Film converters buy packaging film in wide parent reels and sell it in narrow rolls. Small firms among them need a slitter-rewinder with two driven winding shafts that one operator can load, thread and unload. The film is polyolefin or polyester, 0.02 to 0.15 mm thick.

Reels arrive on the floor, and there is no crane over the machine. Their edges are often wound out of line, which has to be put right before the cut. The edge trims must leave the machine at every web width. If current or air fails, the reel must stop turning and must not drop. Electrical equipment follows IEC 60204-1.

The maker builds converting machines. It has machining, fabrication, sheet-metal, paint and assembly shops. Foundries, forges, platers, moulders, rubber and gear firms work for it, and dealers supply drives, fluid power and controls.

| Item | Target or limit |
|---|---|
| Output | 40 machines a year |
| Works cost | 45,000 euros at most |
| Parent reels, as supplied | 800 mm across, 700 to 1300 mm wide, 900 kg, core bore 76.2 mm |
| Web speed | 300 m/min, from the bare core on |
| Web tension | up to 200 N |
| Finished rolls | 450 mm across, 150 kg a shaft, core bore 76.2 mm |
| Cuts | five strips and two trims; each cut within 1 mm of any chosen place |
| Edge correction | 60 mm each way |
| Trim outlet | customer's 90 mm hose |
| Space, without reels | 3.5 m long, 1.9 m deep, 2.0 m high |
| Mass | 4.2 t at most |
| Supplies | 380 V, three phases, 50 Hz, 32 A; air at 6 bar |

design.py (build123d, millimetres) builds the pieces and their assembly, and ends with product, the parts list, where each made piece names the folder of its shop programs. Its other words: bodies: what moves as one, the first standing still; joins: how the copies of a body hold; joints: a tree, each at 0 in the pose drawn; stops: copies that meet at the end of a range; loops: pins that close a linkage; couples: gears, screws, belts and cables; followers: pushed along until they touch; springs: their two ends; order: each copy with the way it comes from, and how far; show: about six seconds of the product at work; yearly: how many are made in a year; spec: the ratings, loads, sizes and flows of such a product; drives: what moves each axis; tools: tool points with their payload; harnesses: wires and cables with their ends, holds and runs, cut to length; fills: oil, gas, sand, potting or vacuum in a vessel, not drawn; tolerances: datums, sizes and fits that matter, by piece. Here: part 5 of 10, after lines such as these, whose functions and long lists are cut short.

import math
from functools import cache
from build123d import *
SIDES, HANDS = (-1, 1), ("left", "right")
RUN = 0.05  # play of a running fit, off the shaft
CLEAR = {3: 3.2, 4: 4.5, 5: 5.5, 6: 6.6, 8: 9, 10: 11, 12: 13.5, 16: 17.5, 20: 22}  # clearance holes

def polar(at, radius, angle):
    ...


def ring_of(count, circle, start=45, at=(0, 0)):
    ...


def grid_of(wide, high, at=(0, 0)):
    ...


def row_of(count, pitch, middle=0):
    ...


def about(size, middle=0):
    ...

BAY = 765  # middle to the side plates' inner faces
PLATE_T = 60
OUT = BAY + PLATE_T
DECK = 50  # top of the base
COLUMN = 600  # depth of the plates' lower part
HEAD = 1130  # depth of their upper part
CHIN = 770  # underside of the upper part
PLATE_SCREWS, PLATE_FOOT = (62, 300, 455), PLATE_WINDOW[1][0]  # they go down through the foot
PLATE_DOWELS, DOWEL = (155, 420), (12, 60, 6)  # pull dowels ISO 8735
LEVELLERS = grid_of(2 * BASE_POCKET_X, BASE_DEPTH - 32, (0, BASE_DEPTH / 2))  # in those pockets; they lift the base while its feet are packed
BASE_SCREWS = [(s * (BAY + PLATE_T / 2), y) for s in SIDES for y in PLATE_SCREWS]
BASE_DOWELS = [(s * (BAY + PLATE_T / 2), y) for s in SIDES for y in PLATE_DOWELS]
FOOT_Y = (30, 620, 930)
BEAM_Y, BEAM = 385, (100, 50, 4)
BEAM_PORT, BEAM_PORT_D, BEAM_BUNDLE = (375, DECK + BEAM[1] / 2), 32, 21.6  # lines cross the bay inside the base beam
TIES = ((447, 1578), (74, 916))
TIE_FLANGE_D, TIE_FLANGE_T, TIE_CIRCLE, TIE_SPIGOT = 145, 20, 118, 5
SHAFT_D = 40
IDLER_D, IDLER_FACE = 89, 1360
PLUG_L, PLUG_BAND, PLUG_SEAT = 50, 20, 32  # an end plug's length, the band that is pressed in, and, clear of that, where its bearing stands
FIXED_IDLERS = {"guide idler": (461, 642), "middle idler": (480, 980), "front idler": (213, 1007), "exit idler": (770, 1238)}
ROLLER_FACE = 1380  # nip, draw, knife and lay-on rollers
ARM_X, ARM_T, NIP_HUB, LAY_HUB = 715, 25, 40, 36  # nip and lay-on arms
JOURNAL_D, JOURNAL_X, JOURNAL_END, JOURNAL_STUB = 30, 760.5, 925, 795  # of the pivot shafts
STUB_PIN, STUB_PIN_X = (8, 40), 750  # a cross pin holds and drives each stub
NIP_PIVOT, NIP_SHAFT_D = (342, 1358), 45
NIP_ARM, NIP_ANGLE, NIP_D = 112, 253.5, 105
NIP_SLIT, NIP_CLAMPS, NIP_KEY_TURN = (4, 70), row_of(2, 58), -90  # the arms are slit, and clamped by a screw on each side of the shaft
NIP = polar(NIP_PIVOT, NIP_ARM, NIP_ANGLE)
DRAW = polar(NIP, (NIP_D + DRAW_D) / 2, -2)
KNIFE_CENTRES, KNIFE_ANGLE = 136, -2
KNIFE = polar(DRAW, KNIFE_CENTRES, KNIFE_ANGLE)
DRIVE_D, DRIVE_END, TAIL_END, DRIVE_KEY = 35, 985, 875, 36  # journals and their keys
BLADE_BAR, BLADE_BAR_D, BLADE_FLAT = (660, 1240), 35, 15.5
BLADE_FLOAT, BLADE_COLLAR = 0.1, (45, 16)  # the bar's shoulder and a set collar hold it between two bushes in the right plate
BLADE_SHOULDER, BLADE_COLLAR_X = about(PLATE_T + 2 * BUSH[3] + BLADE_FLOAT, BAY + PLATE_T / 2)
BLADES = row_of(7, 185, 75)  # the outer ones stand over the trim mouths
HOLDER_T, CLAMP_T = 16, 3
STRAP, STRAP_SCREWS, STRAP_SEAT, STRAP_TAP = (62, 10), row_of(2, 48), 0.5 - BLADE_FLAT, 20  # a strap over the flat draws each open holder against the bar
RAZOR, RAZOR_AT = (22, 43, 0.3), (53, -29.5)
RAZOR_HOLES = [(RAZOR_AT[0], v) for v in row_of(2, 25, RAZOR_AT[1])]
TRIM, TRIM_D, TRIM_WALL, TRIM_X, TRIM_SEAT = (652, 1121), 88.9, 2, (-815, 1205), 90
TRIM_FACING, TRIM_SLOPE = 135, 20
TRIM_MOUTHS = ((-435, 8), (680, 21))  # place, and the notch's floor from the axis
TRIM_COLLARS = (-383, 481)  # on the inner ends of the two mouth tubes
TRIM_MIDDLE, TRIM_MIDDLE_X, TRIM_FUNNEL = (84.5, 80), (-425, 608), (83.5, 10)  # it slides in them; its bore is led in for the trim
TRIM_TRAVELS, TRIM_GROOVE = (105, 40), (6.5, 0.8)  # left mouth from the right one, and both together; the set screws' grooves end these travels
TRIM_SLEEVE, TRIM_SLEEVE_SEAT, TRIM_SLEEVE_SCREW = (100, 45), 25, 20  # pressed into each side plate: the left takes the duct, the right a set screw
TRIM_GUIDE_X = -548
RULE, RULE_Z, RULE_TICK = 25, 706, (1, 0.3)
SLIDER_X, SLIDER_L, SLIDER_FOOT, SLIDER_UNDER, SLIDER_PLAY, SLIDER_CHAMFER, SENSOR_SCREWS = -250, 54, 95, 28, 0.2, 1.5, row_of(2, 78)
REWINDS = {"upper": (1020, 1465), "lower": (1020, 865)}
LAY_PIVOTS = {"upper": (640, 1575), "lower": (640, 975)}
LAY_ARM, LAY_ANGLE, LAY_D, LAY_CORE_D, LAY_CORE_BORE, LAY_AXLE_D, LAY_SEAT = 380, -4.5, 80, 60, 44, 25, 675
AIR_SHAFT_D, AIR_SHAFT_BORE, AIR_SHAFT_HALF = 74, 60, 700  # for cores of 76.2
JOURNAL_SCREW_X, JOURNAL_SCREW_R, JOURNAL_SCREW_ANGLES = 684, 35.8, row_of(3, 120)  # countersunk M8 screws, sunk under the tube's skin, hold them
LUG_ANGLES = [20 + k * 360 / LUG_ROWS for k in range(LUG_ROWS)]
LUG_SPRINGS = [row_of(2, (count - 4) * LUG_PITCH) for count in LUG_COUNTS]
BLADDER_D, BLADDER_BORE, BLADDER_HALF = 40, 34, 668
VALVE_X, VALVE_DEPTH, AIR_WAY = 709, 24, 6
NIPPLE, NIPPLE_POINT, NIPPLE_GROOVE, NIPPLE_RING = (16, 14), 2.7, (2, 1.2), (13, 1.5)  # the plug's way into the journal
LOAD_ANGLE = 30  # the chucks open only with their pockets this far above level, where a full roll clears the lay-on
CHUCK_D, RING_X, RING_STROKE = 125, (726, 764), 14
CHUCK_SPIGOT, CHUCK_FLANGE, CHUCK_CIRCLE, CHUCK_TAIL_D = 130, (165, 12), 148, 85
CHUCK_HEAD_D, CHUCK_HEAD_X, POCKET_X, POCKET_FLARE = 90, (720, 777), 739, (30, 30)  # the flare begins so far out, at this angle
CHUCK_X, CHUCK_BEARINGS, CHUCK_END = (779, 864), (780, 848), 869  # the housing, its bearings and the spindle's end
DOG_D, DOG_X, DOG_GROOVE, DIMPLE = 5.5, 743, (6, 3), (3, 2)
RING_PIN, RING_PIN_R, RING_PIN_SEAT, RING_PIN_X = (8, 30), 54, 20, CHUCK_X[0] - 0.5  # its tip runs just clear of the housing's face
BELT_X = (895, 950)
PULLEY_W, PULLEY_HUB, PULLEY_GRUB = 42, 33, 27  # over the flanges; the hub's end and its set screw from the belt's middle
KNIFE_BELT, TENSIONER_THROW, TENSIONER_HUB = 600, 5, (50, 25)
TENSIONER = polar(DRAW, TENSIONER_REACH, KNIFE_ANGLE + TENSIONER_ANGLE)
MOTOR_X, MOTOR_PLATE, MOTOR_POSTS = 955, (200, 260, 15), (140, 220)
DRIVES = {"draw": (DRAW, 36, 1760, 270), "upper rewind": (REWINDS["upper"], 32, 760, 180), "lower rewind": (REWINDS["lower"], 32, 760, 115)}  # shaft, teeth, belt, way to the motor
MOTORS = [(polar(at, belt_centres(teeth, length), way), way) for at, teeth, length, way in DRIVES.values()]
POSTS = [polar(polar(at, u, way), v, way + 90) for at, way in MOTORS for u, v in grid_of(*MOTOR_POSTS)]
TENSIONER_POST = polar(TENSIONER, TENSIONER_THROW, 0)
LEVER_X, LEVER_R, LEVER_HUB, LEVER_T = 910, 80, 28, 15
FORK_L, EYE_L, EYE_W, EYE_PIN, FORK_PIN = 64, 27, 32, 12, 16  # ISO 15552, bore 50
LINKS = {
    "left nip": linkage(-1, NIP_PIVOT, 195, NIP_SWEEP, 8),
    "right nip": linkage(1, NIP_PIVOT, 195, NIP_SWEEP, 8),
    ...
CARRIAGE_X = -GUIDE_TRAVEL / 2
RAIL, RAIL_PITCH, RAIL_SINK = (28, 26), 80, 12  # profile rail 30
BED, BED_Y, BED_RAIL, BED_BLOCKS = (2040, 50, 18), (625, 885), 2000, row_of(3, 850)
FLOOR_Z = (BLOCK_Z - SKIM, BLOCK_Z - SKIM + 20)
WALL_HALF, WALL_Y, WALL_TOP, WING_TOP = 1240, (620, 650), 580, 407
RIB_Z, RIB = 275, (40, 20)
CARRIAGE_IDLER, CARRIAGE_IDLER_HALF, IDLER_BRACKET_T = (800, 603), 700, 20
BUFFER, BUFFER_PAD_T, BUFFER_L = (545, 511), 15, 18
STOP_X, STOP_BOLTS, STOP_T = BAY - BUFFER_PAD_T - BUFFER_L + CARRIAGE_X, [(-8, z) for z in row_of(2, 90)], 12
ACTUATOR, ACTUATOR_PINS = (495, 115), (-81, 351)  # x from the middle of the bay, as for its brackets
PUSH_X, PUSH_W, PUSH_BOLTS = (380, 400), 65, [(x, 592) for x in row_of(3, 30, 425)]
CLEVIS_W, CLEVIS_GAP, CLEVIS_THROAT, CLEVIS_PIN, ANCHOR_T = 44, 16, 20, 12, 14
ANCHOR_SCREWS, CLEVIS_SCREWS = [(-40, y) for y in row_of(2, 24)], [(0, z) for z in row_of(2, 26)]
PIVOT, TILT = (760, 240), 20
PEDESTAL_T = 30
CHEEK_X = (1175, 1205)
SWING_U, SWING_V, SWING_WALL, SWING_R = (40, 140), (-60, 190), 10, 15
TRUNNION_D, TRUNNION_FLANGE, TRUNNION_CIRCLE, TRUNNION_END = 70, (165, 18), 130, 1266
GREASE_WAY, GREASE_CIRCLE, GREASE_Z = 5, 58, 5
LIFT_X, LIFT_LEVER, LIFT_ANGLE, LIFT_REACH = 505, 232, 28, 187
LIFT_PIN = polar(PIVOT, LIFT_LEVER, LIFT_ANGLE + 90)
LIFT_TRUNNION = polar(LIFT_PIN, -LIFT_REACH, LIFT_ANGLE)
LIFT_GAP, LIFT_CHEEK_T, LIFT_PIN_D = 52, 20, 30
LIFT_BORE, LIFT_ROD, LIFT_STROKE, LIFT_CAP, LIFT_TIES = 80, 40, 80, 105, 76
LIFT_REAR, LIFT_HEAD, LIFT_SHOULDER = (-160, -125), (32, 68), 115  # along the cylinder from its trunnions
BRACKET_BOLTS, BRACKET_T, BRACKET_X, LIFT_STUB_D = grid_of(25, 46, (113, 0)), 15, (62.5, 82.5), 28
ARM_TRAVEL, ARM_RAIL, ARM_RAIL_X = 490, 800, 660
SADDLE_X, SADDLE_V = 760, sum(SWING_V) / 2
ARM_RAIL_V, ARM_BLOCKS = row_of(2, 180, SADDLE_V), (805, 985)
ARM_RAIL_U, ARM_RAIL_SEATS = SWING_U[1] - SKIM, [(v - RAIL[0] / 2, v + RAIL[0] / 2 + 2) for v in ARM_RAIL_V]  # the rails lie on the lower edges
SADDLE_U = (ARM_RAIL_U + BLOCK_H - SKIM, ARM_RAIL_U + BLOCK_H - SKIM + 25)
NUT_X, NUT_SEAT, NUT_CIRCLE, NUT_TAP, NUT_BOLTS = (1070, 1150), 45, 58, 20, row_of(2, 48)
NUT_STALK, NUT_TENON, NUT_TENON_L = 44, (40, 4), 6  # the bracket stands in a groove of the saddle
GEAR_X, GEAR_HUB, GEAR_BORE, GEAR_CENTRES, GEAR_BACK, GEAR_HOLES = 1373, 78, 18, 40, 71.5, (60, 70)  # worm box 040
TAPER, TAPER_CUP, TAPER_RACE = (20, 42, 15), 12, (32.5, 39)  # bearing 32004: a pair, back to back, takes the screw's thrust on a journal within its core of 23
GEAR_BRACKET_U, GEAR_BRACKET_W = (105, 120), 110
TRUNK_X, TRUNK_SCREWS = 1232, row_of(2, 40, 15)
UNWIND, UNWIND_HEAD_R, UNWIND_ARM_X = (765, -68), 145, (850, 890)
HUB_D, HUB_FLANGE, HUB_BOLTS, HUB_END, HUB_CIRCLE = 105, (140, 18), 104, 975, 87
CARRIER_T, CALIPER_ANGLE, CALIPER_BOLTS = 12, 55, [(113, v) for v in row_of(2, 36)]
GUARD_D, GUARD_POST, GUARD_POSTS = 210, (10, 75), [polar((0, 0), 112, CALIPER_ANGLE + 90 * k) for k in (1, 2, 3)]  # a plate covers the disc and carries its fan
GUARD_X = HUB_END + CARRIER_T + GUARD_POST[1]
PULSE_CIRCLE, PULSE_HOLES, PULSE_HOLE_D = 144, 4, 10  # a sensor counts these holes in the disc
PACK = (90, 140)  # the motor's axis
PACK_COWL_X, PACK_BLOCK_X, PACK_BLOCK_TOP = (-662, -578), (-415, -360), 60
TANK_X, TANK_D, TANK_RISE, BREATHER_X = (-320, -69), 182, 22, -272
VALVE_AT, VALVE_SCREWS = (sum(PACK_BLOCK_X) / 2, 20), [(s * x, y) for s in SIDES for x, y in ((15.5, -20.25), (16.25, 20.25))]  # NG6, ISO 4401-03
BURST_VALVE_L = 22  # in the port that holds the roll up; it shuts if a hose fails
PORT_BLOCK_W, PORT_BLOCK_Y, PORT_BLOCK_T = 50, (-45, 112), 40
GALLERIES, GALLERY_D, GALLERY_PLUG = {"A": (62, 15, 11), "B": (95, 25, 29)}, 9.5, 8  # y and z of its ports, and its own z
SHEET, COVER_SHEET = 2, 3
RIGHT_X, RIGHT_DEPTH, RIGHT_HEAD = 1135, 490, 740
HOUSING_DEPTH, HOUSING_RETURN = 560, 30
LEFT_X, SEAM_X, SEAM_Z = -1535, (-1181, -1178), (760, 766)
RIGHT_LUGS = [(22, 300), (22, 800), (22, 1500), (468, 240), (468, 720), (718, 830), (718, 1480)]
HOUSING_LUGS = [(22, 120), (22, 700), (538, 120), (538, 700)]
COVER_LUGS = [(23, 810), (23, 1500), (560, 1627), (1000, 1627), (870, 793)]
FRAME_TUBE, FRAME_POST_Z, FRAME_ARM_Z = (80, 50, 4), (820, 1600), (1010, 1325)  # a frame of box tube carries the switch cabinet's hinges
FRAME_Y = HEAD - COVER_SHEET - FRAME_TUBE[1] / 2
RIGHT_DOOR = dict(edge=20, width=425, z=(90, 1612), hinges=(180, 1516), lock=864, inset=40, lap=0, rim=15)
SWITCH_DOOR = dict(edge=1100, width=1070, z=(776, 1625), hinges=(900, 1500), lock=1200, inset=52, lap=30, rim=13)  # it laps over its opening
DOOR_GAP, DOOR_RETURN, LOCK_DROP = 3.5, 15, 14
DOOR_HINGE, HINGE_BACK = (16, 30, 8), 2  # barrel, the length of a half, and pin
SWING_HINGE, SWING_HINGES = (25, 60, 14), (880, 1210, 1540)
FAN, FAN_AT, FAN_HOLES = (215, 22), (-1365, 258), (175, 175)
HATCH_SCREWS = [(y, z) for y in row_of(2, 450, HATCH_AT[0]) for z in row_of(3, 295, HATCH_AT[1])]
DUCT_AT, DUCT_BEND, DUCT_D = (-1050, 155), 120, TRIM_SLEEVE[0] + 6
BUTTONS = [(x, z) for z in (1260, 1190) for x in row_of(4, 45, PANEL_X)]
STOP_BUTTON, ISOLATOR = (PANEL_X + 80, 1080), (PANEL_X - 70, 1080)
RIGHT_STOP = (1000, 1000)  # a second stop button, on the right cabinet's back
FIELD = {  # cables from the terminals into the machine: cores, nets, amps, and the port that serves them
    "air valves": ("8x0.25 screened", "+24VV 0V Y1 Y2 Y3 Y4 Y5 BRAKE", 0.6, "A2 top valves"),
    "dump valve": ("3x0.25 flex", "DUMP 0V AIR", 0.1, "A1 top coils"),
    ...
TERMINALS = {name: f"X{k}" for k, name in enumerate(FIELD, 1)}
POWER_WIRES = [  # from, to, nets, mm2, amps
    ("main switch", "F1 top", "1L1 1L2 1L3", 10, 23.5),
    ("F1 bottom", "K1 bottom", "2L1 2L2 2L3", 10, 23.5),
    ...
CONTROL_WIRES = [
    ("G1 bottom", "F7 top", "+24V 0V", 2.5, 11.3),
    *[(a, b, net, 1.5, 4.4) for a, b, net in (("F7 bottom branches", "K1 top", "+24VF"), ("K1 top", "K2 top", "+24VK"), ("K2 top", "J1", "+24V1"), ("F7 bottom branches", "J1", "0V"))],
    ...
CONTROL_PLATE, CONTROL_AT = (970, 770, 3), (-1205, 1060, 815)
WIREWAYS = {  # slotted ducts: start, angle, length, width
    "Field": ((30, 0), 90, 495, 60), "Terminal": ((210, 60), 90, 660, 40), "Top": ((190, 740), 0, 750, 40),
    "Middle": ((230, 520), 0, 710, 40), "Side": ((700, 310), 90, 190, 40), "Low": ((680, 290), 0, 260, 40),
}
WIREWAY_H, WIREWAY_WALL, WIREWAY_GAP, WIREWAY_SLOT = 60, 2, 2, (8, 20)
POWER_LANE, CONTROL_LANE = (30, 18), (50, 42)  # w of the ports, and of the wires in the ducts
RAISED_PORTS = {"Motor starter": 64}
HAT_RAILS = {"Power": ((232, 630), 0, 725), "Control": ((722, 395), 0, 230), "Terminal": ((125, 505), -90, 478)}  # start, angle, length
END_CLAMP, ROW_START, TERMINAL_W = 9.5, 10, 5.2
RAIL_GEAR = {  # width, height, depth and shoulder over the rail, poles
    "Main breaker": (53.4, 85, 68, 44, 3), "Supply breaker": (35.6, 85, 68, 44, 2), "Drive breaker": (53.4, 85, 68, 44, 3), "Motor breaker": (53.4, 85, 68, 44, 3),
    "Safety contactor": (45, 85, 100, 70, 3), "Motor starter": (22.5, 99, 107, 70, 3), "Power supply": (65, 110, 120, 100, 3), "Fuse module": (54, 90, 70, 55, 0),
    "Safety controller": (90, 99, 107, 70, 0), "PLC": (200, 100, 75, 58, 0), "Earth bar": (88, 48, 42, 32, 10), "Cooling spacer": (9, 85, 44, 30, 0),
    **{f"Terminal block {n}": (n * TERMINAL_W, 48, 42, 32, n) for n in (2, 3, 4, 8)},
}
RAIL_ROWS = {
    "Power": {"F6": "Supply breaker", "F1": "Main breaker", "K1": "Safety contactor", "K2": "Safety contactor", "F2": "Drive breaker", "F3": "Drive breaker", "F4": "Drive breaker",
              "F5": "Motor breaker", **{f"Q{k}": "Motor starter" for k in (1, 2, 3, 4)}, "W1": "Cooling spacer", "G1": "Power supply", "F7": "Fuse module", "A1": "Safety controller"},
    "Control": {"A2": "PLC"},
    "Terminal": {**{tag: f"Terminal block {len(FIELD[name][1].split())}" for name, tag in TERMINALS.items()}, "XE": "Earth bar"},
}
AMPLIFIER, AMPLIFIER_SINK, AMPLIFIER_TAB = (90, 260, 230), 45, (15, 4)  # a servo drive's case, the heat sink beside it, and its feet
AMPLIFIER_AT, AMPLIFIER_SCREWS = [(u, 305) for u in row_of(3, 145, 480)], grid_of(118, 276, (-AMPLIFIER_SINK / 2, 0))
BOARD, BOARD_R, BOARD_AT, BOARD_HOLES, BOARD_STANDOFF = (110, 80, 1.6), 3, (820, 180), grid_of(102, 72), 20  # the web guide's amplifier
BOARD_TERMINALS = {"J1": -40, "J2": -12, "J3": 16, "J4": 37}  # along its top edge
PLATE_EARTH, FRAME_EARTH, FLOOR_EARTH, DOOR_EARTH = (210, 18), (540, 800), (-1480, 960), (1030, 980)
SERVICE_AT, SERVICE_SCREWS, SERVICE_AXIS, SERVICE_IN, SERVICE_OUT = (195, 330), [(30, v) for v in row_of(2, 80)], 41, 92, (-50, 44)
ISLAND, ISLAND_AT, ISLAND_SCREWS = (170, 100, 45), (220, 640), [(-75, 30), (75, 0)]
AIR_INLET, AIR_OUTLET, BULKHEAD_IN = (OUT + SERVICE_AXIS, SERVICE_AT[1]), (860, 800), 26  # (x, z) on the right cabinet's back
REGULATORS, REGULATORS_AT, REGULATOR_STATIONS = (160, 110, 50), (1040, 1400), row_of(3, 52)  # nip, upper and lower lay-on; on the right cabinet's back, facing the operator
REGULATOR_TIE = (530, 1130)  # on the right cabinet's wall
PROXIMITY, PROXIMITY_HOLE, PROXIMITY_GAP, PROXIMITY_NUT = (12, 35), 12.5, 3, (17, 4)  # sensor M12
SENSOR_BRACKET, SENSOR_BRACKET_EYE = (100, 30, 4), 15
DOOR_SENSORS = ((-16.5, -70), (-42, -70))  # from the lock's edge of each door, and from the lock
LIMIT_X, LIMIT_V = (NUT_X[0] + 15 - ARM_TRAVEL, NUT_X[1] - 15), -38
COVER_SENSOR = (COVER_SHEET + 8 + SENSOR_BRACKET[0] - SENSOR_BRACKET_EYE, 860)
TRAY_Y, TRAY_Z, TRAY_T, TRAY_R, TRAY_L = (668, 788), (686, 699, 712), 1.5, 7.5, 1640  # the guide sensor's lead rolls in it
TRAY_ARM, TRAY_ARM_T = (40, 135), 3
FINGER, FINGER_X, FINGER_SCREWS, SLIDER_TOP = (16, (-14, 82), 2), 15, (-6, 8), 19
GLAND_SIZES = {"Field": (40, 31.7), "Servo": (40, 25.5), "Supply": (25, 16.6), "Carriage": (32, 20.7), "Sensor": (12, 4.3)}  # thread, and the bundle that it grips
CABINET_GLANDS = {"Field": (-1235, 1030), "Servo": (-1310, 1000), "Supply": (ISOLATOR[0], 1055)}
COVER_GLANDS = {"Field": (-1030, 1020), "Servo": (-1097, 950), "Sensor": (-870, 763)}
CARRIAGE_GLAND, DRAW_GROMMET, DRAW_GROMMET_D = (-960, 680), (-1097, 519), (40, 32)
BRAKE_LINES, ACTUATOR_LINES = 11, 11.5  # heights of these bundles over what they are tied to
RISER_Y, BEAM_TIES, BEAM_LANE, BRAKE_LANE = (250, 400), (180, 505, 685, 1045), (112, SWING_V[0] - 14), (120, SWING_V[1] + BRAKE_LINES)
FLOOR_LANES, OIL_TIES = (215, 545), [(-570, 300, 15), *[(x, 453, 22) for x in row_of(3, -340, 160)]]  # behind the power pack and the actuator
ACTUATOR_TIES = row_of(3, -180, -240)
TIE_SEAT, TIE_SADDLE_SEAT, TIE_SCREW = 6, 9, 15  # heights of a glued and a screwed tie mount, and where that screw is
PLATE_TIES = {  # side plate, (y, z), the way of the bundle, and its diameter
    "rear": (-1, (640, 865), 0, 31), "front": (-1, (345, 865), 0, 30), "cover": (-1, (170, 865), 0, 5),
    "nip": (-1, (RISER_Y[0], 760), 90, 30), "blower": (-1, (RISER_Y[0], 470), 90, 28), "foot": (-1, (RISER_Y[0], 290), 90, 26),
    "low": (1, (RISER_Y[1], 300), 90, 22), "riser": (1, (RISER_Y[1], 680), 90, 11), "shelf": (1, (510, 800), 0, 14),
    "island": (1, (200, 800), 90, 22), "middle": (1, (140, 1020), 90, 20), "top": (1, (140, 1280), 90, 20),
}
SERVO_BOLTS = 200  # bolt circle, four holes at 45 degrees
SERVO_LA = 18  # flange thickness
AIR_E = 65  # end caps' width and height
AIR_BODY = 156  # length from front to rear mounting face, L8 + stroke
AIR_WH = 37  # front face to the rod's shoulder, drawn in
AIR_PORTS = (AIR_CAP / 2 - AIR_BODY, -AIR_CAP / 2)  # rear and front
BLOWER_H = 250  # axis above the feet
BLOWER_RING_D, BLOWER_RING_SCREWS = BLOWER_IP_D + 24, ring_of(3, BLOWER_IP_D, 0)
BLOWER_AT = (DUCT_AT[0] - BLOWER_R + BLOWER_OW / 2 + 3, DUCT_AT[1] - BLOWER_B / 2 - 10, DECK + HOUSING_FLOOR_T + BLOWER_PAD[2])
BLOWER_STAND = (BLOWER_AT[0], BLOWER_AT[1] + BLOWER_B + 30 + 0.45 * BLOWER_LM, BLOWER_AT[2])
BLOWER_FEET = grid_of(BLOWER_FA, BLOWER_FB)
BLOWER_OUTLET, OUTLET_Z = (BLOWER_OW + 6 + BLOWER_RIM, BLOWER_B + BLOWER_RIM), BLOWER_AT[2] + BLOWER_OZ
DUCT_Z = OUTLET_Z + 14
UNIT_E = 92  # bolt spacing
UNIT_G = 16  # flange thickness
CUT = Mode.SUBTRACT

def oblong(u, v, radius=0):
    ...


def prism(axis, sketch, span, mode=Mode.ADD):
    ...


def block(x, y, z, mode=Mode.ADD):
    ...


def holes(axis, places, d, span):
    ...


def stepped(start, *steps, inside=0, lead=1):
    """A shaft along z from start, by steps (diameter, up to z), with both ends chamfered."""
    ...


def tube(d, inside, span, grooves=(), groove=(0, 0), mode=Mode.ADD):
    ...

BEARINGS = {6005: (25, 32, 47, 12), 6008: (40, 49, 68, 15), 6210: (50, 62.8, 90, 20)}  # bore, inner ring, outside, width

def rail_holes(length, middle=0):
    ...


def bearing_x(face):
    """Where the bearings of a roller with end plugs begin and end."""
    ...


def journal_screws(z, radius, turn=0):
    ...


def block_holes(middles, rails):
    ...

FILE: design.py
@cache
def make_port_bush():
    with BuildPart() as bush:
        stepped(-15, (BEAM_PORT_D + 0.1, 0), (BEAM_PORT_D + 6, 3), inside=BEAM_BUNDLE, lead=1)
    return bush.part


def make_cable_grommet():
    hole, clear = DRAW_GROMMET_D
    with BuildPart() as grommet:
        tube(hole + 6, clear, (-SHEET - 3, 3), [-SHEET / 2], (SHEET, 3))
    return grommet.part


@cache
def make_tie_saddle():
    with BuildPart() as saddle:
        prism("z", oblong((-8, 23), about(16), 3), (0, 2.5))
        block(about(14), about(16), (0, TIE_SADDLE_SEAT))
        block(about(9), about(16), (TIE_SADDLE_SEAT - 4, TIE_SADDLE_SEAT - 1.8), CUT)
        holes("z", [(TIE_SCREW, 0)], CLEAR[6], (0, 2.5))
    return saddle.part


@cache
def make_tie_base():
    with BuildPart() as base:
        prism("z", oblong(about(28), about(20), 2), (0, 2))
        block(about(12), about(10), (0, TIE_SEAT))
        block(about(6), about(10), (2, 4.2), CUT)
    return base.part


# Places
def side(s, x, at=(0, 0), turn=0):
    """A round piece on side s, x from the middle, with its z outward and its x at the angle turn from +y."""
    return Location(Plane((s * x, *at), x_dir=(0, *polar((0, 0), 1, turn)), z_dir=(s, 0, 0)))


def lying(at=(0, 0), x=0, turn=0):
    return side(1, x, at, turn)


def seat(point, out):
    return Location(Plane(point, z_dir=out))


def flip(s):
    return Rot(0, 90 - 90 * s, 0)


def raised(places, z):
    return [place * Pos(0, 0, z) for place in places]


def along_link(link, at, reach=0):
    way = polar((0, 0), 1, link["way"])
    return Location(Plane((link["s"] * LEVER_X, *polar(at, reach, link["way"])), x_dir=(0, *polar((0, 0), link["s"], link["way"] + 90)), z_dir=(0, *way)))


UP, DOWN, FRONT, BACK, LEFT, RIGHT = (0, 0, 1), (0, 0, -1), (0, -1, 0), (0, 1, 0), (-1, 0, 0), (1, 0, 0)
CARRIAGE = Pos(CARRIAGE_X, 0, 0)
SWING = CARRIAGE * Pos(0, *PIVOT) * Rot(TILT, 0, 0)
IDLERS = {**{name: (0, *at) for name, at in FIXED_IDLERS.items()}, "carriage idler": (CARRIAGE_X, *CARRIAGE_IDLER), **{f"{name} idler": (0, *at) for name, at in LAY_PIVOTS.items()}}
PLUGGED = [(Pos(*at), IDLER_FACE) for at in IDLERS.values()] + [(Pos(0, *NIP), ROLLER_FACE)]
LAY_ROLLERS = [polar(at, LAY_ARM, LAY_ANGLE) for at in LAY_PIVOTS.values()]
ARMS = [lying(at, s * (ARM_X + ARM_T / 2), turn) for at, turn in [(NIP_PIVOT, NIP_ANGLE), *[(at, LAY_ANGLE) for at in LAY_PIVOTS.values()]] for s in SIDES]

HOLDERS = [lying(BLADE_BAR, x - RAZOR[2] / 2, 180) for x in BLADES]
STRAPS = [holder * Pos(0, -BLADE_FLAT, -HOLDER_T / 2) for holder in HOLDERS]
BAR_COLLAR = lying(BLADE_BAR, BLADE_COLLAR_X)
TRIM_PIPE = lying(TRIM, 0, TRIM_FACING)
TRIM_SCREW_TIPS = [(TRIM_COLLARS[0], TRIM_MIDDLE[0] / 2), (TRIM_COLLARS[1], TRIM_MIDDLE[0] / 2 - TRIM_GROOVE[1]), (BAY - TRIM_SLEEVE_SCREW, TRIM_D / 2 - TRIM_GROOVE[1])]
BAFFLES = [lying(TRIM, x + throat / math.tan(math.radians(TRIM_SLOPE)), TRIM_FACING) * Rot(0, 90 - TRIM_SLOPE, 0) for x, throat in TRIM_MOUTHS]
UNITS = [side(s, OUT, at) for at in (DRAW, KNIFE) for s in SIDES]
CHUCKS = [side(s, 0, at, LOAD_ANGLE) for at in REWINDS.values() for s in SIDES]
DETENTS = [chuck * seat((0, -CHUCK_HEAD_D / 2 - RUN, DOG_X), BACK) for chuck in CHUCKS]
LUG_BARS = [lying(at, 0, angle) for at in REWINDS.values() for angle in LUG_ANGLES]
SERVOS = [lying(at, -MOTOR_X, way) for at, way in MOTORS]
MOTOR_PULLEYS = [side(-1, BELT_X[0], at, way - 90) for at, way in MOTORS]
DRIVEN_PULLEYS = [side(-1, BELT_X[0], DRAW), *[side(-1, BELT_X[0], at, LOAD_ANGLE) for at in REWINDS.values()], side(-1, BELT_X[1], DRAW), side(-1, BELT_X[1], KNIFE)]
LEVERS = [lying(link["pivot"], link["s"] * LEVER_X, link["lever"]) for link in LINKS.values()]
STUBS = [side(s, JOURNAL_X, LINKS[name]["pivot"], LINKS[name]["lever"]) for name in ("right nip", "upper lay-on", "lower lay-on") for s in SIDES]
LIFT_WAY = (0, *polar((0, 0), 1, LIFT_ANGLE))
LIFTS = [CARRIAGE * Location(Plane((s * LIFT_X, *LIFT_TRUNNION), x_dir=LEFT, z_dir=LIFT_WAY)) for s in SIDES]
LIFT_PORTS = [lift * Location(Plane((0, LIFT_CAP / 2, sum(span) / 2), x_dir=(-s, 0, 0), z_dir=BACK)) for s, lift in zip(SIDES, LIFTS) for span in (LIFT_REAR, LIFT_HEAD)]
BRACKETS = [CARRIAGE * Pos(s * LIFT_X, *LIFT_TRUNNION) * flip(t) for s in SIDES for t in SIDES]
STOPS = [CARRIAGE * Pos(s * STOP_X, WALL_Y[0], BUFFER[1]) * flip(s) for s in SIDES]
TRUNNIONS = [CARRIAGE * side(s, WALL_HALF, PIVOT) for s in SIDES]
SADDLES = [SWING * Pos(0, SADDLE_U[0], SADDLE_V) * flip(s) for s in SIDES]
LEAD_SCREWS = [SWING * side(s, 0) for s in SIDES]
TAPERS = [screw * Pos(0, 0, x - s * TAPER[2]) * flip(s) for screw in LEAD_SCREWS for s, x in zip(SIDES, (CHEEK_X[0], TRUNNION_END))]
HUBS = [SWING * side(s, 0, UNWIND) for s in SIDES]
CALIPERS = [SWING * side(s, HUB_END + CARRIER_T, UNWIND, CALIPER_ANGLE) for s in SIDES]
BRAKE_FANS = raised(HUBS, GUARD_X + COVER_SHEET)
BRAKE_POSTS = [SWING * Pos(0, *p) * side(s, HUB_END + CARRIER_T, UNWIND) for s in SIDES for p in GUARD_POSTS]
GEARS = [SWING * Pos(s * GEAR_X, 0, 0) for s in SIDES]
STATORS = [gear * Pos(0, GEAR_CENTRES, 70) * Rot(0, 0, 90 - 90 * s) for s, gear in zip(SIDES, GEARS)]
TRUNKS = [SWING * Pos(s * TRUNK_X, GEAR_BRACKET_U[1], 0) for s in SIDES]
BLOWER_GUARD = Pos(*BLOWER_AT) * Pos(0, 0, BLOWER_H) * Rot(90, 0, 0)
PUMP = Pos(0, *PACK)
TANK = PUMP * Pos(0, 0, TANK_RISE)
VALVES = PUMP * Pos(*VALVE_AT, PACK_BLOCK_TOP)
BANJOS = [VALVES * Location(Plane((s * PORT_BLOCK_W / 2, y, z), x_dir=(0, 1, -1), z_dir=(s, 0, 0))) for s in SIDES for y, z, _ in GALLERIES.values()]
DOORS = [(Pos(RIGHT_X, RIGHT_DOOR["edge"], 0), RIGHT_DOOR), (Pos(LEFT_X - DOOR_RETURN, SWITCH_DOOR["edge"], 0) * Rot(0, 0, 180), SWITCH_DOOR)]
LOCKS = [place * Pos(0, door["width"] - door["inset"], door["lock"]) for place, door in DOORS]
HINGES = [place * Pos(DOOR_HINGE[0] / 2, -HINGE_BACK, z) for place, door in DOORS for z in door["hinges"]]
CABINET_HINGES = [Pos(SEAM_X[1], HEAD + SWING_HINGE[0] / 2, z) * Rot(0, 0, 90) for z in SWING_HINGES]
CABINET_LUGS = [side(1, OUT, at) for at in RIGHT_LUGS] + [side(-1, OUT, at) for at in HOUSING_LUGS + COVER_LUGS]
FRAME_ARMS = [side(-1, OUT, (FRAME_Y, z), 90) for z in FRAME_ARM_Z]
DEVICES = [seat((x, HEAD, z), BACK) for x, z in (*BUTTONS, STOP_BUTTON, ISOLATOR)]
RIGHT_BUTTON = seat((RIGHT_STOP[0], RIGHT_HEAD, RIGHT_STOP[1]), BACK)
CONTROLS = Location(Plane(CONTROL_AT, x_dir=FRONT, z_dir=LEFT))
AMPLIFIERS = [CONTROLS * Pos(*at) for at in AMPLIFIER_AT]
GUIDE_BOARD = CONTROLS * Pos(*BOARD_AT, BOARD_STANDOFF)
EARTH_STUDS = [Pos(*FLOOR_EARTH, SEAM_Z[1] + SHEET) * Rot(0, 0, 90), lying(DOOR_EARTH, LEFT_X - DOOR_RETURN + SHEET, -90)]
SERVICE_UNIT, VALVE_ISLAND = side(1, OUT, SERVICE_AT), side(1, OUT, ISLAND_AT)
DUMP_VALVE = SERVICE_UNIT * Pos(*SERVICE_OUT, SERVICE_AXIS)
BULKHEADS = [Location(Plane((x, y, z), x_dir=RIGHT, z_dir=BACK)) for (x, z), y in ((AIR_INLET, RIGHT_DEPTH), (AIR_OUTLET, RIGHT_HEAD))]
REGULATOR_BLOCK = Location(Plane((REGULATORS_AT[0], RIGHT_HEAD, REGULATORS_AT[1]), x_dir=RIGHT, z_dir=BACK))
CYLINDERS = [along_link(link, link["post"], EYE_L + AIR_BODY) for link in LINKS.values()]
HOSE_AIMS = [(45 if name.endswith("nip") else -45, -260) for name in LINKS]  # where a cylinder's elbows point
THROTTLES = [place * Location(Plane((0, AIR_E / 2, z), x_dir=(aim[0], 0, aim[1] - z), z_dir=BACK)) for place, aim in zip(CYLINDERS, HOSE_AIMS) for z in AIR_PORTS]
SLIDER = Pos(SLIDER_X, COLUMN + RULE / 2, RULE_Z)
LEAD_FINGER = SLIDER * Pos(FINGER_X, 0, SLIDER_TOP)
INTERLOCKS = [place * side(1, -SHEET - PROXIMITY_GAP, (door["width"] + y, door["lock"] + z)) for (place, door), (y, z) in zip(DOORS, DOOR_SENSORS)] + [side(-1, -SEAM_X[1], COVER_SENSOR, 180)]
LIMIT_SWITCHES = [SWING * Pos(s * x, 0, LIMIT_V) * Rot(0, 0, 90) for s in SIDES for x in LIMIT_X]
PULSE_SENSOR = HUBS[1] * Pos(-PULSE_CIRCLE / 2, 0)
SENSOR_BRACKETS = [INTERLOCKS[1] * Pos(0, 0, PROXIMITY_GAP - DOOR_RETURN) * Rot(0, 0, -90), INTERLOCKS[2] * Pos(0, 0, -8)] + raised(LIMIT_SWITCHES, SWING_V[0] - LIMIT_V)
SENSOR_SEATS = [(INTERLOCKS[0] * Pos(0, 0, SHEET + PROXIMITY_GAP - DOOR_RETURN), SHEET)] + [(bracket, SENSOR_BRACKET[2]) for bracket in SENSOR_BRACKETS]
SENSOR_SEATS += [(PULSE_SENSOR * Pos(0, 0, HUB_END + CARRIER_T), CARRIER_T)]
GLANDS = [  # name, place on the wall's outside, and the wall's thickness
    *[(name, seat((*at, SEAM_Z[1]), DOWN), SHEET) for name, at in CABINET_GLANDS.items()], *[(name, seat((*at, CHIN), DOWN), COVER_SHEET) for name, at in COVER_GLANDS.items()],
    ("Carriage", seat((CARRIAGE_GLAND[0], HOUSING_DEPTH, CARRIAGE_GLAND[1]), BACK), SHEET),
]
TIE_SADDLES = [side(s, OUT, at, way) for s, at, way, _ in PLATE_TIES.values()]
TIE_BASES = [  # place, and the bundle's height over it
    *[(SWING * Pos(s * x, BEAM_LANE[0], SWING_V[0]) * flip(-1), SWING_V[0] - BEAM_LANE[1]) for s in SIDES for x in BEAM_TIES],
    *[(SWING * Pos(s * x, BRAKE_LANE[0], SWING_V[1]), BRAKE_LINES) for s in SIDES for x in (720, 1080)],
    *[(SWING * Pos(s * 930, sum(SADDLE_U) / 2, SADDLE_V + 140), BRAKE_LINES) for s in SIDES],
    *[(Pos(x, COVER_GLANDS["Sensor"][1], TRAY_Z[0] + TRAY_T), 8.5) for x in (20, -380, -780)],
    *[(Pos(x, FLOOR_LANES[1], DECK), ACTUATOR_LINES) for x in ACTUATOR_TIES], *[(Pos(x, y, DECK), height) for x, y, height in OIL_TIES], (Pos(-610, FLOOR_LANES[0], DECK), 12),
]
WALL_TIE = side(1, RIGHT_X - SHEET, REGULATOR_TIE, 90) * flip(-1)


def on_line(line):
    return Pos(*line[0]) * Rot(0, 0, line[1])


def rail_rows():
    """The piece and place of each tag on the control plate, and the places of the rows' end clamps."""
    gear, clamps = {f"T{k}": ("Servo drive", Pos(*at)) for k, at in enumerate(AMPLIFIER_AT, 1)}, []
    for name, row in RAIL_ROWS.items():
        rail, reach = on_line(HAT_RAILS[name]), ROW_START
        for tag, piece in row.items():
            gear[tag] = piece, rail * Pos(reach + RAIL_GEAR[piece][0] / 2, 0)
            reach += RAIL_GEAR[piece][0]
        clamps += [rail * Pos(ROW_START - END_CLAMP / 2, 0), rail * Pos(reach + END_CLAMP / 2, 0)]
    return gear, clamps


SWITCHGEAR, END_CLAMPS = rail_rows()


def switchgear(name):
    return [CONTROLS * place for piece, place in SWITCHGEAR.values() if piece == name]


def terminal(port, net, other):
    return (net, other) if len(port.split()) > 2 else net


def port_terminals(wires):
    found = {}
    for a, b, names, *_ in wires:
        for port, other in ((a, b), (b, a)):
            found[port] = list(dict.fromkeys(found.get(port, []) + [terminal(port, net, other) for net in names.split()]))
    return found


def plate_ports(wires, height, widest):
    """The ports of these wires that lie on the control plate: place (x along the row of pins), edge (1 at the top) and pitch."""
    terminals, found = port_terminals(wires), {}
    for tag, (piece, place) in SWITCHGEAR.items():
        wide, high, _, shoulder, *_ = RAIL_GEAR.get(piece, (*AMPLIFIER, AMPLIFIER[2]))
        level = RAISED_PORTS.get(piece, height) if wires is POWER_WIRES else min(height, shoulder - 2)
        for s, edge in zip(SIDES, ("bottom", "top")):
            counts = {port: len(row) for port, row in terminals.items() if port.split()[:2] == [tag, edge]}
            pins = sum(counts.values())
            for n, (port, count) in enumerate(counts.items()):
                pitch, before = min(widest, wide / pins), sum([*counts.values()][:n])
                found[port] = place * Pos((before + (count - pins) / 2) * pitch, s * high / 2, level), s, pitch
    return found


POWER_PORTS, CONTROL_PORTS = plate_ports(POWER_WIRES, POWER_LANE[0], 17.8), plate_ports(CONTROL_WIRES, CONTROL_LANE[0], TERMINAL_W)
FIELD_PORTS = plate_ports([(f"{TERMINALS[name]} bottom", name, row[1]) for name, row in FIELD.items()] + [("XE bottom", "frame earth", "PE")], POWER_LANE[0], TERMINAL_W)
BOARD_PORTS = {ref: (Pos(BOARD_AT[0] + x, BOARD_AT[1] + BOARD[1] / 2), 1, 0) for ref, x in BOARD_TERMINALS.items()}
ETHERNET_PORT = SWITCHGEAR["A2"][1] * Pos(-85, RAIL_GEAR["PLC"][1] / 2, 38), 1, 0
FAN_PORT = Pos(CONTROL_AT[1] - FAN_AT[1], CONTROL_PLATE[1] + 25, CONTROL_LANE[1]), -1, 0
PANEL_PORT = Pos(100, WIREWAYS["Middle"][0][1]) * Rot(0, 0, -90), 1, 0


def duct_ahead(place, s):
    """The nearest duct that a port looks at: how far it is, its name, where along it, and from which side."""
    seen = [(name, line, on_line(line).inverse() * place) for name, line in WIREWAYS.items()]
    seen = [(name, line, local.position, (local * Pos(0, s)).position.Y - local.position.Y) for name, line, local in seen]
    return min((abs(at.Y), name, at.X, -round(way)) for name, line, at, way in seen if 0 < at.X < line[2] and way * at.Y < -1)


@cache
def wireway_gaps():
    joining = [(on_line(WIREWAYS[other]) * Pos(WIREWAYS[other][2] * (s > 0), 0) * Rot(0, 0, -90), s, 0) for other, s in (("Terminal", 1), ("Middle", -1), ("Side", -1), ("Side", 1))]
    kinds = ((36, [*joining, PANEL_PORT, ETHERNET_PORT]), (22, [*POWER_PORTS.values(), *FIELD_PORTS.values()]), (16, [*CONTROL_PORTS.values(), *BOARD_PORTS.values(), FAN_PORT]))
    return [(duct, edge, about(wide, round(x))) for wide, ports in kinds for _, duct, x, edge in (duct_ahead(*port[:2]) for port in ports)]


def wireway_slots(name, s):
    """The openings in one wall of a duct: its slots, and the gaps where fingers are broken out for wires."""
    length, (wide, pitch), found = WIREWAYS[name][2], WIREWAY_SLOT, []
    slots = [about(wide, x) for x in row_of(length // pitch - 1, pitch, length / 2)]
    for start, stop in sorted(slots + [span for duct, edge, span in wireway_gaps() if (duct, edge) == (name, s)]):
        if found and start - found[-1][1] < wide / 2:
            found[-1][1] = max(found[-1][1], stop)
        else:
            found.append([start, stop])
    return found


def glands(name):
    return [place for kind, place, _ in GLANDS if kind == name]


def gland_nuts(size):
    return [place * Pos(0, 0, -wall) * flip(-1) for kind, place, wall in GLANDS if GLAND_SIZES[kind][0] == size]


def grub(d, length, z=0):
    """A set screw of a keyed hub, with its tip on the shaft."""
    return seat((0, -d / 2 - length, z), FRONT)


def patterned(places, pattern, z, sense=1):
    return [place * Pos(*p, z) * flip(sense) for place in places for p in pattern]


AT = {
    # Frame
    "Base plate": [Pos()],
    "Foot": [Pos(s * (BAY + PLATE_T / 2), y, 0) for s in SIDES for y in FOOT_Y],
    "Levelling screw": [Pos(*at, 36) for at in LEVELLERS],
    "Base beam": [Pos(0, BEAM_Y, DECK)],
    "Rail bed": [Pos(0, y, DECK) for y in BED_Y],
    "Left side plate": [Pos(-BAY, 0, 0)],
    "Right side plate": [Pos(BAY, 0, 0)],
    "Side plate screw": [Pos(*at, PLATE_FOOT) for at in BASE_SCREWS],
    "Side plate dowel": [Pos(*at, PLATE_FOOT - DOWEL[1]) for at in BASE_DOWELS],
    "Tie tube": [lying(at) for at in TIES],
    "Tie flange": [side(s, BAY, at) for at in TIES for s in SIDES],
    "Tie bolt": patterned([side(s, BAY, at) for at in TIES for s in SIDES], ring_of(4, TIE_CIRCLE), -TIE_FLANGE_T, -1),
    # Idlers
    "Idler tube": [Pos(*at) * lying() for at in IDLERS.values()],
    "Roller plug": [at * side(s, face / 2 - PLUG_L) for at, face in PLUGGED for s in SIDES],
    "Roller bearing outer ring": [at * side(s, bearing_x(face)[0]) for at, face in PLUGGED for s in SIDES],
    "Roller bearing inner ring": [at * side(s, bearing_x(face)[0]) for at, face in PLUGGED for s in SIDES],
    "Roller circlip": [at * side(s, bearing_x(face)[1]) for at, face in PLUGGED for s in SIDES],
    "Idler shaft": [lying(at) for at in FIXED_IDLERS.values()],
    "Idler screw": [side(s, OUT, at) for at in FIXED_IDLERS.values() for s in SIDES],
    "Carriage idler shaft": [CARRIAGE * lying(CARRIAGE_IDLER)],
    "Carriage idler screw": [CARRIAGE * side(s, CARRIAGE_IDLER_HALF + IDLER_BRACKET_T, CARRIAGE_IDLER) for s in SIDES],
    # Nip, draw and knife rollers
    "Pivot bush": [side(s, BAY, at) for at in (NIP_PIVOT, BLADE_BAR, *LAY_PIVOTS.values()) for s in SIDES],
    "Nip shaft": [lying(NIP_PIVOT)],
    "Lever stub": STUBS[:2] + STUBS[3::2],
    "Tail stub": STUBS[2::2],
    "Stub pin": [stub * seat((STUB_PIN[1] / 2, 0, STUB_PIN_X - JOURNAL_X), LEFT) for stub in STUBS],
    "Nip arm": ARMS[:2],
    "Nip clamp screw": [arm * seat((x, -NIP_HUB, 0), FRONT) for arm in ARMS[:2] for x in NIP_CLAMPS],
    "Arm key": [arm * Rot(0, 0, NIP_KEY_TURN) for arm in ARMS[:2]] + ARMS[2:],
    "Arm set screw": [arm * grub(SHAFT_D - RUN, 16) for arm in ARMS[2:]],
    "Nip axle": [lying(NIP)],
    "Axle screw": [side(s, ARM_X + ARM_T, at) for at in (NIP, *LAY_ROLLERS) for s in SIDES],
    "Nip core": [lying(NIP)],
    "Nip cover": [lying(NIP)],
    "Draw roller": [lying(DRAW)],
    "Grooved roller": [lying(KNIFE)],
    "Drive journal": [side(-1, ROLLER_FACE / 2, at) for at in (DRAW, KNIFE)],
    "Tail journal": [side(1, ROLLER_FACE / 2, at) for at in (DRAW, KNIFE)],
    "Flange unit housing": UNITS,
    "Flange unit inner ring": UNITS,
    "Flange unit screw": patterned(UNITS, grid_of(UNIT_E, UNIT_E), UNIT_G),
    # Slitting and trim
    "Blade bar": [lying(BLADE_BAR)],
    "Thrust bush": [lying(BLADE_BAR, OUT) * flip(-1)],
    "Blade bar collar": [BAR_COLLAR],
    "Collar set screw": [BAR_COLLAR * grub(JOURNAL_D - RUN, 10, BLADE_COLLAR[1] / 2)],
    "Blade holder": HOLDERS,
    "Razor blade": HOLDERS,
    "Blade clamp": raised(HOLDERS, RAZOR[2]),
    "Blade screw": patterned(HOLDERS, RAZOR_HOLES, RAZOR[2] + CLAMP_T),
    "Holder strap": STRAPS,
    "Strap screw": [strap * seat((x, -STRAP[1], 0), FRONT) for strap in STRAPS for x in STRAP_SCREWS],
    "Left trim tube": [TRIM_PIPE],
    "Middle trim tube": [TRIM_PIPE],
    "Right trim tube": [TRIM_PIPE],
    "Trim sleeve": [side(-1, x, TRIM, TRIM_FACING - 180) for x in (OUT, -BAY)],
    "Trim baffle": BAFFLES[:1],
    "Small trim baffle": BAFFLES[1:],
    "Trim guide": [Pos(TRIM_GUIDE_X, TRIM[0], TRIM[1] + TRIM_D / 2)],
    "Trim collar": [lying(TRIM, x, TRIM_FACING - 180) for x in TRIM_COLLARS],
    "Trim collar screw": [TRIM_PIPE * seat((-radius - 10, 0, x), LEFT) for x, radius in TRIM_SCREW_TIPS],
    "Trim grommet": [lying(TRIM, RIGHT_X)],
    "Blower scroll": [Pos(*BLOWER_AT)],
    "Blower motor": [Pos(*BLOWER_AT)],
    "Blower wheel": [Pos(*BLOWER_AT)],
    "Blower guard": [BLOWER_GUARD],
    "Cover screw": patterned([BLOWER_GUARD], BLOWER_RING_SCREWS, SHEET) + [side(-1, SHEET - LEFT_X, at) for at in HATCH_SCREWS],
    "Blower screw": patterned([Pos(*BLOWER_STAND)], BLOWER_FEET, 6),
    "Blower flange": [Pos(*DUCT_AT, OUTLET_Z)],
    "Blower spigot": [Pos(*DUCT_AT, OUTLET_Z)],
    "Blower flange screw": patterned([Pos(*DUCT_AT, OUTLET_Z)], grid_of(*BLOWER_OUTLET), 4),
    "Blower flange nut": patterned([Pos(*DUCT_AT, OUTLET_Z) * flip(-1)], grid_of(*BLOWER_OUTLET), 5),
    "Trim duct": [Pos()],
    "Duct clip": [Pos(*DUCT_AT, DUCT_Z + 15), lying(TRIM, -OUT - TRIM_SLEEVE_SCREW, 270)],
    # Web guide sensor
    "Sensor rule": [Pos(0, COLUMN + RULE / 2, RULE_Z)],
    "Rule screw": [seat((s * (BAY + PLATE_T / 2), COLUMN + RULE + TRAY_ARM_T, RULE_Z), BACK) for s in SIDES],
    "Sensor slider": [SLIDER],
    "Guide sensor": [Pos(SLIDER_X, COLUMN + RULE / 2, RULE_Z - SLIDER_UNDER)],
    "Sensor screw": [Pos(SLIDER_X + x, COLUMN + RULE / 2 - 23, RULE_Z - 20) for x in SENSOR_SCREWS],
    "Slider thumb screw": [seat((SLIDER_X, COLUMN + RULE + 16, RULE_Z), BACK)],
    # Rewinds
    "Chuck housing": raised(CHUCKS, CHUCK_X[0]),
    "Chuck housing screw": patterned(CHUCKS, ring_of(4, CHUCK_CIRCLE), OUT + CHUCK_FLANGE[1]),
    "Chuck bearing outer ring": [chuck * Pos(0, 0, x) for chuck in CHUCKS for x in CHUCK_BEARINGS],
    "Chuck bearing inner ring": [chuck * Pos(0, 0, x) for chuck in CHUCKS for x in CHUCK_BEARINGS],
    "Spindle circlip": raised(CHUCKS, CHUCK_BEARINGS[1] + BEARINGS[6008][3]) + raised(HUBS, HUB_END),
    "Drive spindle": raised(CHUCKS[::2], CHUCK_HEAD_X[0]),
    "Tail spindle": raised(CHUCKS[1::2], CHUCK_HEAD_X[0]),
    "Chuck ring": raised(CHUCKS, RING_X[0]),
    "Ring pin": patterned(CHUCKS, [(RING_PIN_R, 0)], RING_PIN_X - RING_PIN[1]),
    "Ring dog screw": [chuck * seat((0, CHUCK_D / 2, DOG_X), BACK) for chuck in CHUCKS],
    "Ring detent": DETENTS,
    "Ring detent ball": raised(DETENTS, -0.1),
    "Air shaft tube": [lying(at) for at in REWINDS.values()],
    "Long lug bar": LUG_BARS[::2],
    "Short lug bar": LUG_BARS[1::2],
    "Lug spring": [bar * Pos(0, 0, z) for n, bar in enumerate(LUG_BARS) for z in LUG_SPRINGS[n % 2]],
    "Air shaft bladder": [lying(at) for at in REWINDS.values()],
    "Bladder plug": raised(CHUCKS, BLADDER_HALF),
    "Bladder ferrule": raised(CHUCKS, BLADDER_HALF),
    "Plug O-ring": raised(CHUCKS, BLADDER_HALF + NIPPLE[1] / 2),
    "Air shaft journal": raised(CHUCKS, AIR_SHAFT_HALF),
    "Journal screw": [chuck * place for chuck in CHUCKS for place in journal_screws(JOURNAL_SCREW_X, JOURNAL_SCREW_R)],
    "Air shaft valve": [chuck * seat((1 - AIR_SHAFT_D / 2, 0, VALVE_X), LEFT) for chuck in CHUCKS],
    "Lay-on shaft": [lying(at) for at in LAY_PIVOTS.values()],
    "Lay-on arm": ARMS[2:],
    "Lay-on axle": [lying(at) for at in LAY_ROLLERS],
    "Lay-on core": [lying(at) for at in LAY_ROLLERS],
    "Lay-on cover": [lying(at) for at in LAY_ROLLERS],
    "Lay-on bearing outer ring": [side(s, LAY_SEAT, at) for at in LAY_ROLLERS for s in SIDES],
    "Lay-on bearing inner ring": [side(s, LAY_SEAT, at) for at in LAY_ROLLERS for s in SIDES],
    "Lay-on circlip": [side(s, LAY_SEAT + BEARINGS[6005][3], at) for at in LAY_ROLLERS for s in SIDES],
    # Belt drives
    "Servo housing": SERVOS,
    "Servo shaft": SERVOS,
    "Servo screw": patterned(SERVOS, ring_of(4, SERVO_BOLTS), -SERVO_LA, -1),
    "Motor plate": raised(SERVOS, MOTOR_PLATE[2]),
    "Motor post": [side(-1, OUT, at) for at in (*POSTS, TENSIONER_POST)],
    "Motor post screw": [side(-1, MOTOR_X, at) for at in POSTS],
    "Motor pulley": MOTOR_PULLEYS,
    "Draw pulley": DRIVEN_PULLEYS[:1],
    "Rewind pulley": DRIVEN_PULLEYS[1:3],
    "Knife pulley": DRIVEN_PULLEYS[3:],
    "Pulley key": DRIVEN_PULLEYS,

    "Pulley set screw": [place * grub(DRIVE_D, 12, PULLEY_GRUB) for place in DRIVEN_PULLEYS + MOTOR_PULLEYS],
    "Draw belt": [lying(DRAW, -BELT_X[0], DRIVES["draw"][3])],
    "Rewind belt": [lying(at, -BELT_X[0], DRIVES[f"{name} rewind"][3]) for name, at in REWINDS.items()],
    "Knife belt": [lying(DRAW, -BELT_X[1], KNIFE_ANGLE)],
    "Tension hub": [side(-1, MOTOR_X - MOTOR_PLATE[2], TENSIONER)],
    "Tension pulley": [side(-1, BELT_X[1], TENSIONER)],
    "Tension screw": [side(-1, MOTOR_X - MOTOR_PLATE[2] + TENSIONER_HUB[1] + 10, TENSIONER_POST)],
    # Air cylinders
    "Air cylinder body": CYLINDERS,
    "Air cylinder rod": [along_link(link, link["pin"], -FORK_L - AIR_WH) for link in LINKS.values()],
    "Rod fork": [along_link(link, link["pin"]) for link in LINKS.values()],
    "Fork pin": [side(link["s"], LEVER_X, link["pin"]) for link in LINKS.values()],
    "Fork circlip": [side(link["s"], LEVER_X - 16, link["pin"]) * flip(-1) for link in LINKS.values()],
    "Pivot lever": LEVERS,
    "Lever key": LEVERS,
    "Lever set screw": [lever * grub(JOURNAL_D - RUN, 12) for lever in LEVERS],
    "Cylinder post": [side(link["s"], OUT, link["post"]) for link in LINKS.values()],
    "Post circlip": [side(link["s"], LEVER_X + EYE_W / 2 + 0.2, link["post"]) for link in LINKS.values()],
    # Unwind carriage
    "Carriage rail": [Pos(0, y, DECK + BED[2]) for y in BED_Y],
    "Carriage rail screw": [Pos(x, y, DECK + BED[2] + RAIL[1] - RAIL_SINK) for y in BED_Y for x in rail_holes(BED_RAIL)],
    "Carriage block": [CARRIAGE * Pos(x, y, DECK + BED[2]) for y in BED_Y for x in BED_BLOCKS],
    "Carriage block screw": patterned([CARRIAGE], block_holes(BED_BLOCKS, BED_Y), FLOOR_Z[1]),
    "Carriage floor": [CARRIAGE],
    "Carriage wall": [CARRIAGE],
    "Carriage rib": [CARRIAGE * Pos(0, WALL_Y[0], RIB_Z)],
    "Splice table": [CARRIAGE * Pos(0, 0, WALL_TOP)],
    "Idler bracket": [CARRIAGE * Pos(s * (CARRIAGE_IDLER_HALF + IDLER_BRACKET_T / 2), 0, 0) for s in SIDES],
    "Pedestal": [CARRIAGE * Pos(s * (WALL_HALF - PEDESTAL_T / 2), *PIVOT) for s in SIDES],
    "Carriage stop": STOPS,
    "Stop plate": STOPS,
    "Carriage stop bolt": [stop * seat((x, -STOP_T, z), FRONT) for stop in STOPS for x, z in STOP_BOLTS],
    "Buffer pad": [side(s, BAY, BUFFER) * flip(-1) for s in SIDES],
    "Buffer": [side(s, BAY - BUFFER_PAD_T, BUFFER) * flip(-1) for s in SIDES],
    "Guide actuator case": [Pos(ACTUATOR_PINS[0], *ACTUATOR)],
    "Guide actuator tube": [Pos(ACTUATOR_PINS[0], *ACTUATOR)],
    "Guide actuator cap": [Pos(ACTUATOR_PINS[0], *ACTUATOR)],
    "Guide actuator rod": [Pos(ACTUATOR_PINS[1], *ACTUATOR)],
    "Actuator anchor": [Pos(ACTUATOR_PINS[0], *ACTUATOR)],
    "Anchor screw": patterned([Pos(ACTUATOR_PINS[0], ACTUATOR[0], DECK)], ANCHOR_SCREWS, ANCHOR_T),
    "Actuator clevis": [Pos(ACTUATOR_PINS[1], *ACTUATOR) * flip(-1)],
    "Clevis screw": [side(1, PUSH_X[1], (ACTUATOR[0] + y, ACTUATOR[1] + z)) for y, z in CLEVIS_SCREWS],
    "Actuator pin": [seat((x, ACTUATOR[0] - 22, ACTUATOR[1]), FRONT) for x in ACTUATOR_PINS],
    "Push plate": [Pos(PUSH_X[0], *ACTUATOR)],
    "Push arm": [Pos(0, 0, FLOOR_Z[1])],
    "Push arm bolt": patterned([Pos(0, 0, FLOOR_Z[1])], PUSH_BOLTS, 20),
    # Swing frame and roll lift
    "Swing beam": [SWING],
    "Swing cheek": [SWING * Pos(s * sum(CHEEK_X) / 2, 0, 0) for s in SIDES],
    "Swing bush": raised(LEAD_SCREWS, CHEEK_X[1]),
    "Swing trunnion": TRUNNIONS,
    "Trunnion screw": patterned(TRUNNIONS, ring_of(4, TRUNNION_CIRCLE), TRUNNION_FLANGE[1] - 10),
    "Grease nipple": [trunnion * seat((TRUNNION_FLANGE[0] / 2, 0, GREASE_Z), RIGHT) for trunnion in TRUNNIONS] + [CARRIAGE * side(-1, LIFT_GAP / 2 + LIFT_CHEEK_T + 5 - s * LIFT_X, LIFT_PIN) for s in SIDES] + [SWING * Pos(s * sum(NUT_X) / 2, 0, SADDLE_V + NUT_STALK / 2) for s in SIDES],
    "Trunnion plug": patterned(TRUNNIONS, [(GREASE_CIRCLE / 2, 0)], CHEEK_X[0] - WALL_HALF + 0.5, -1),
    "Lift lever": [SWING * Pos(s * LIFT_X + t * (LIFT_GAP + LIFT_CHEEK_T) / 2, 0, 0) for s in SIDES for t in SIDES],
    "Lift pin": [CARRIAGE * lying(LIFT_PIN, s * LIFT_X) for s in SIDES],
    "Lift pin circlip": [CARRIAGE * lying(LIFT_PIN, s * LIFT_X + LIFT_GAP / 2 + LIFT_CHEEK_T) for s in SIDES],
    "Lift rod eye": raised(LIFTS, LIFT_REACH),
    "Lift cylinder barrel": LIFTS,
    "Lift cylinder cap": LIFTS,
    "Lift cylinder head": LIFTS,
    "Lift cylinder trunnion": LIFTS,
    "Lift cylinder tie rod": patterned(LIFTS, grid_of(LIFT_TIES, LIFT_TIES), 0),
    "Lift cylinder rod": LIFTS,
    "Cylinder bracket": BRACKETS,
    "Bracket foot": BRACKETS,
    "Bracket gusset": BRACKETS,
    "Cylinder bracket screw": [bracket * seat((x, WALL_Y[0] - LIFT_TRUNNION[0] - BRACKET_T, z), FRONT) for bracket in BRACKETS for x, z in BRACKET_BOLTS],
    "Burst valve": LIFT_PORTS[1::2],
    "Hose elbow": [port * Pos(0, 0, BURST_VALVE_L * (n % 2)) for n, port in enumerate(LIFT_PORTS)],
    # Unwind arms
    "Arm rail": [SWING * Pos(s * ARM_RAIL_X, ARM_RAIL_U, v) * Rot(-90, 0, 0) for s in SIDES for v in ARM_RAIL_V],
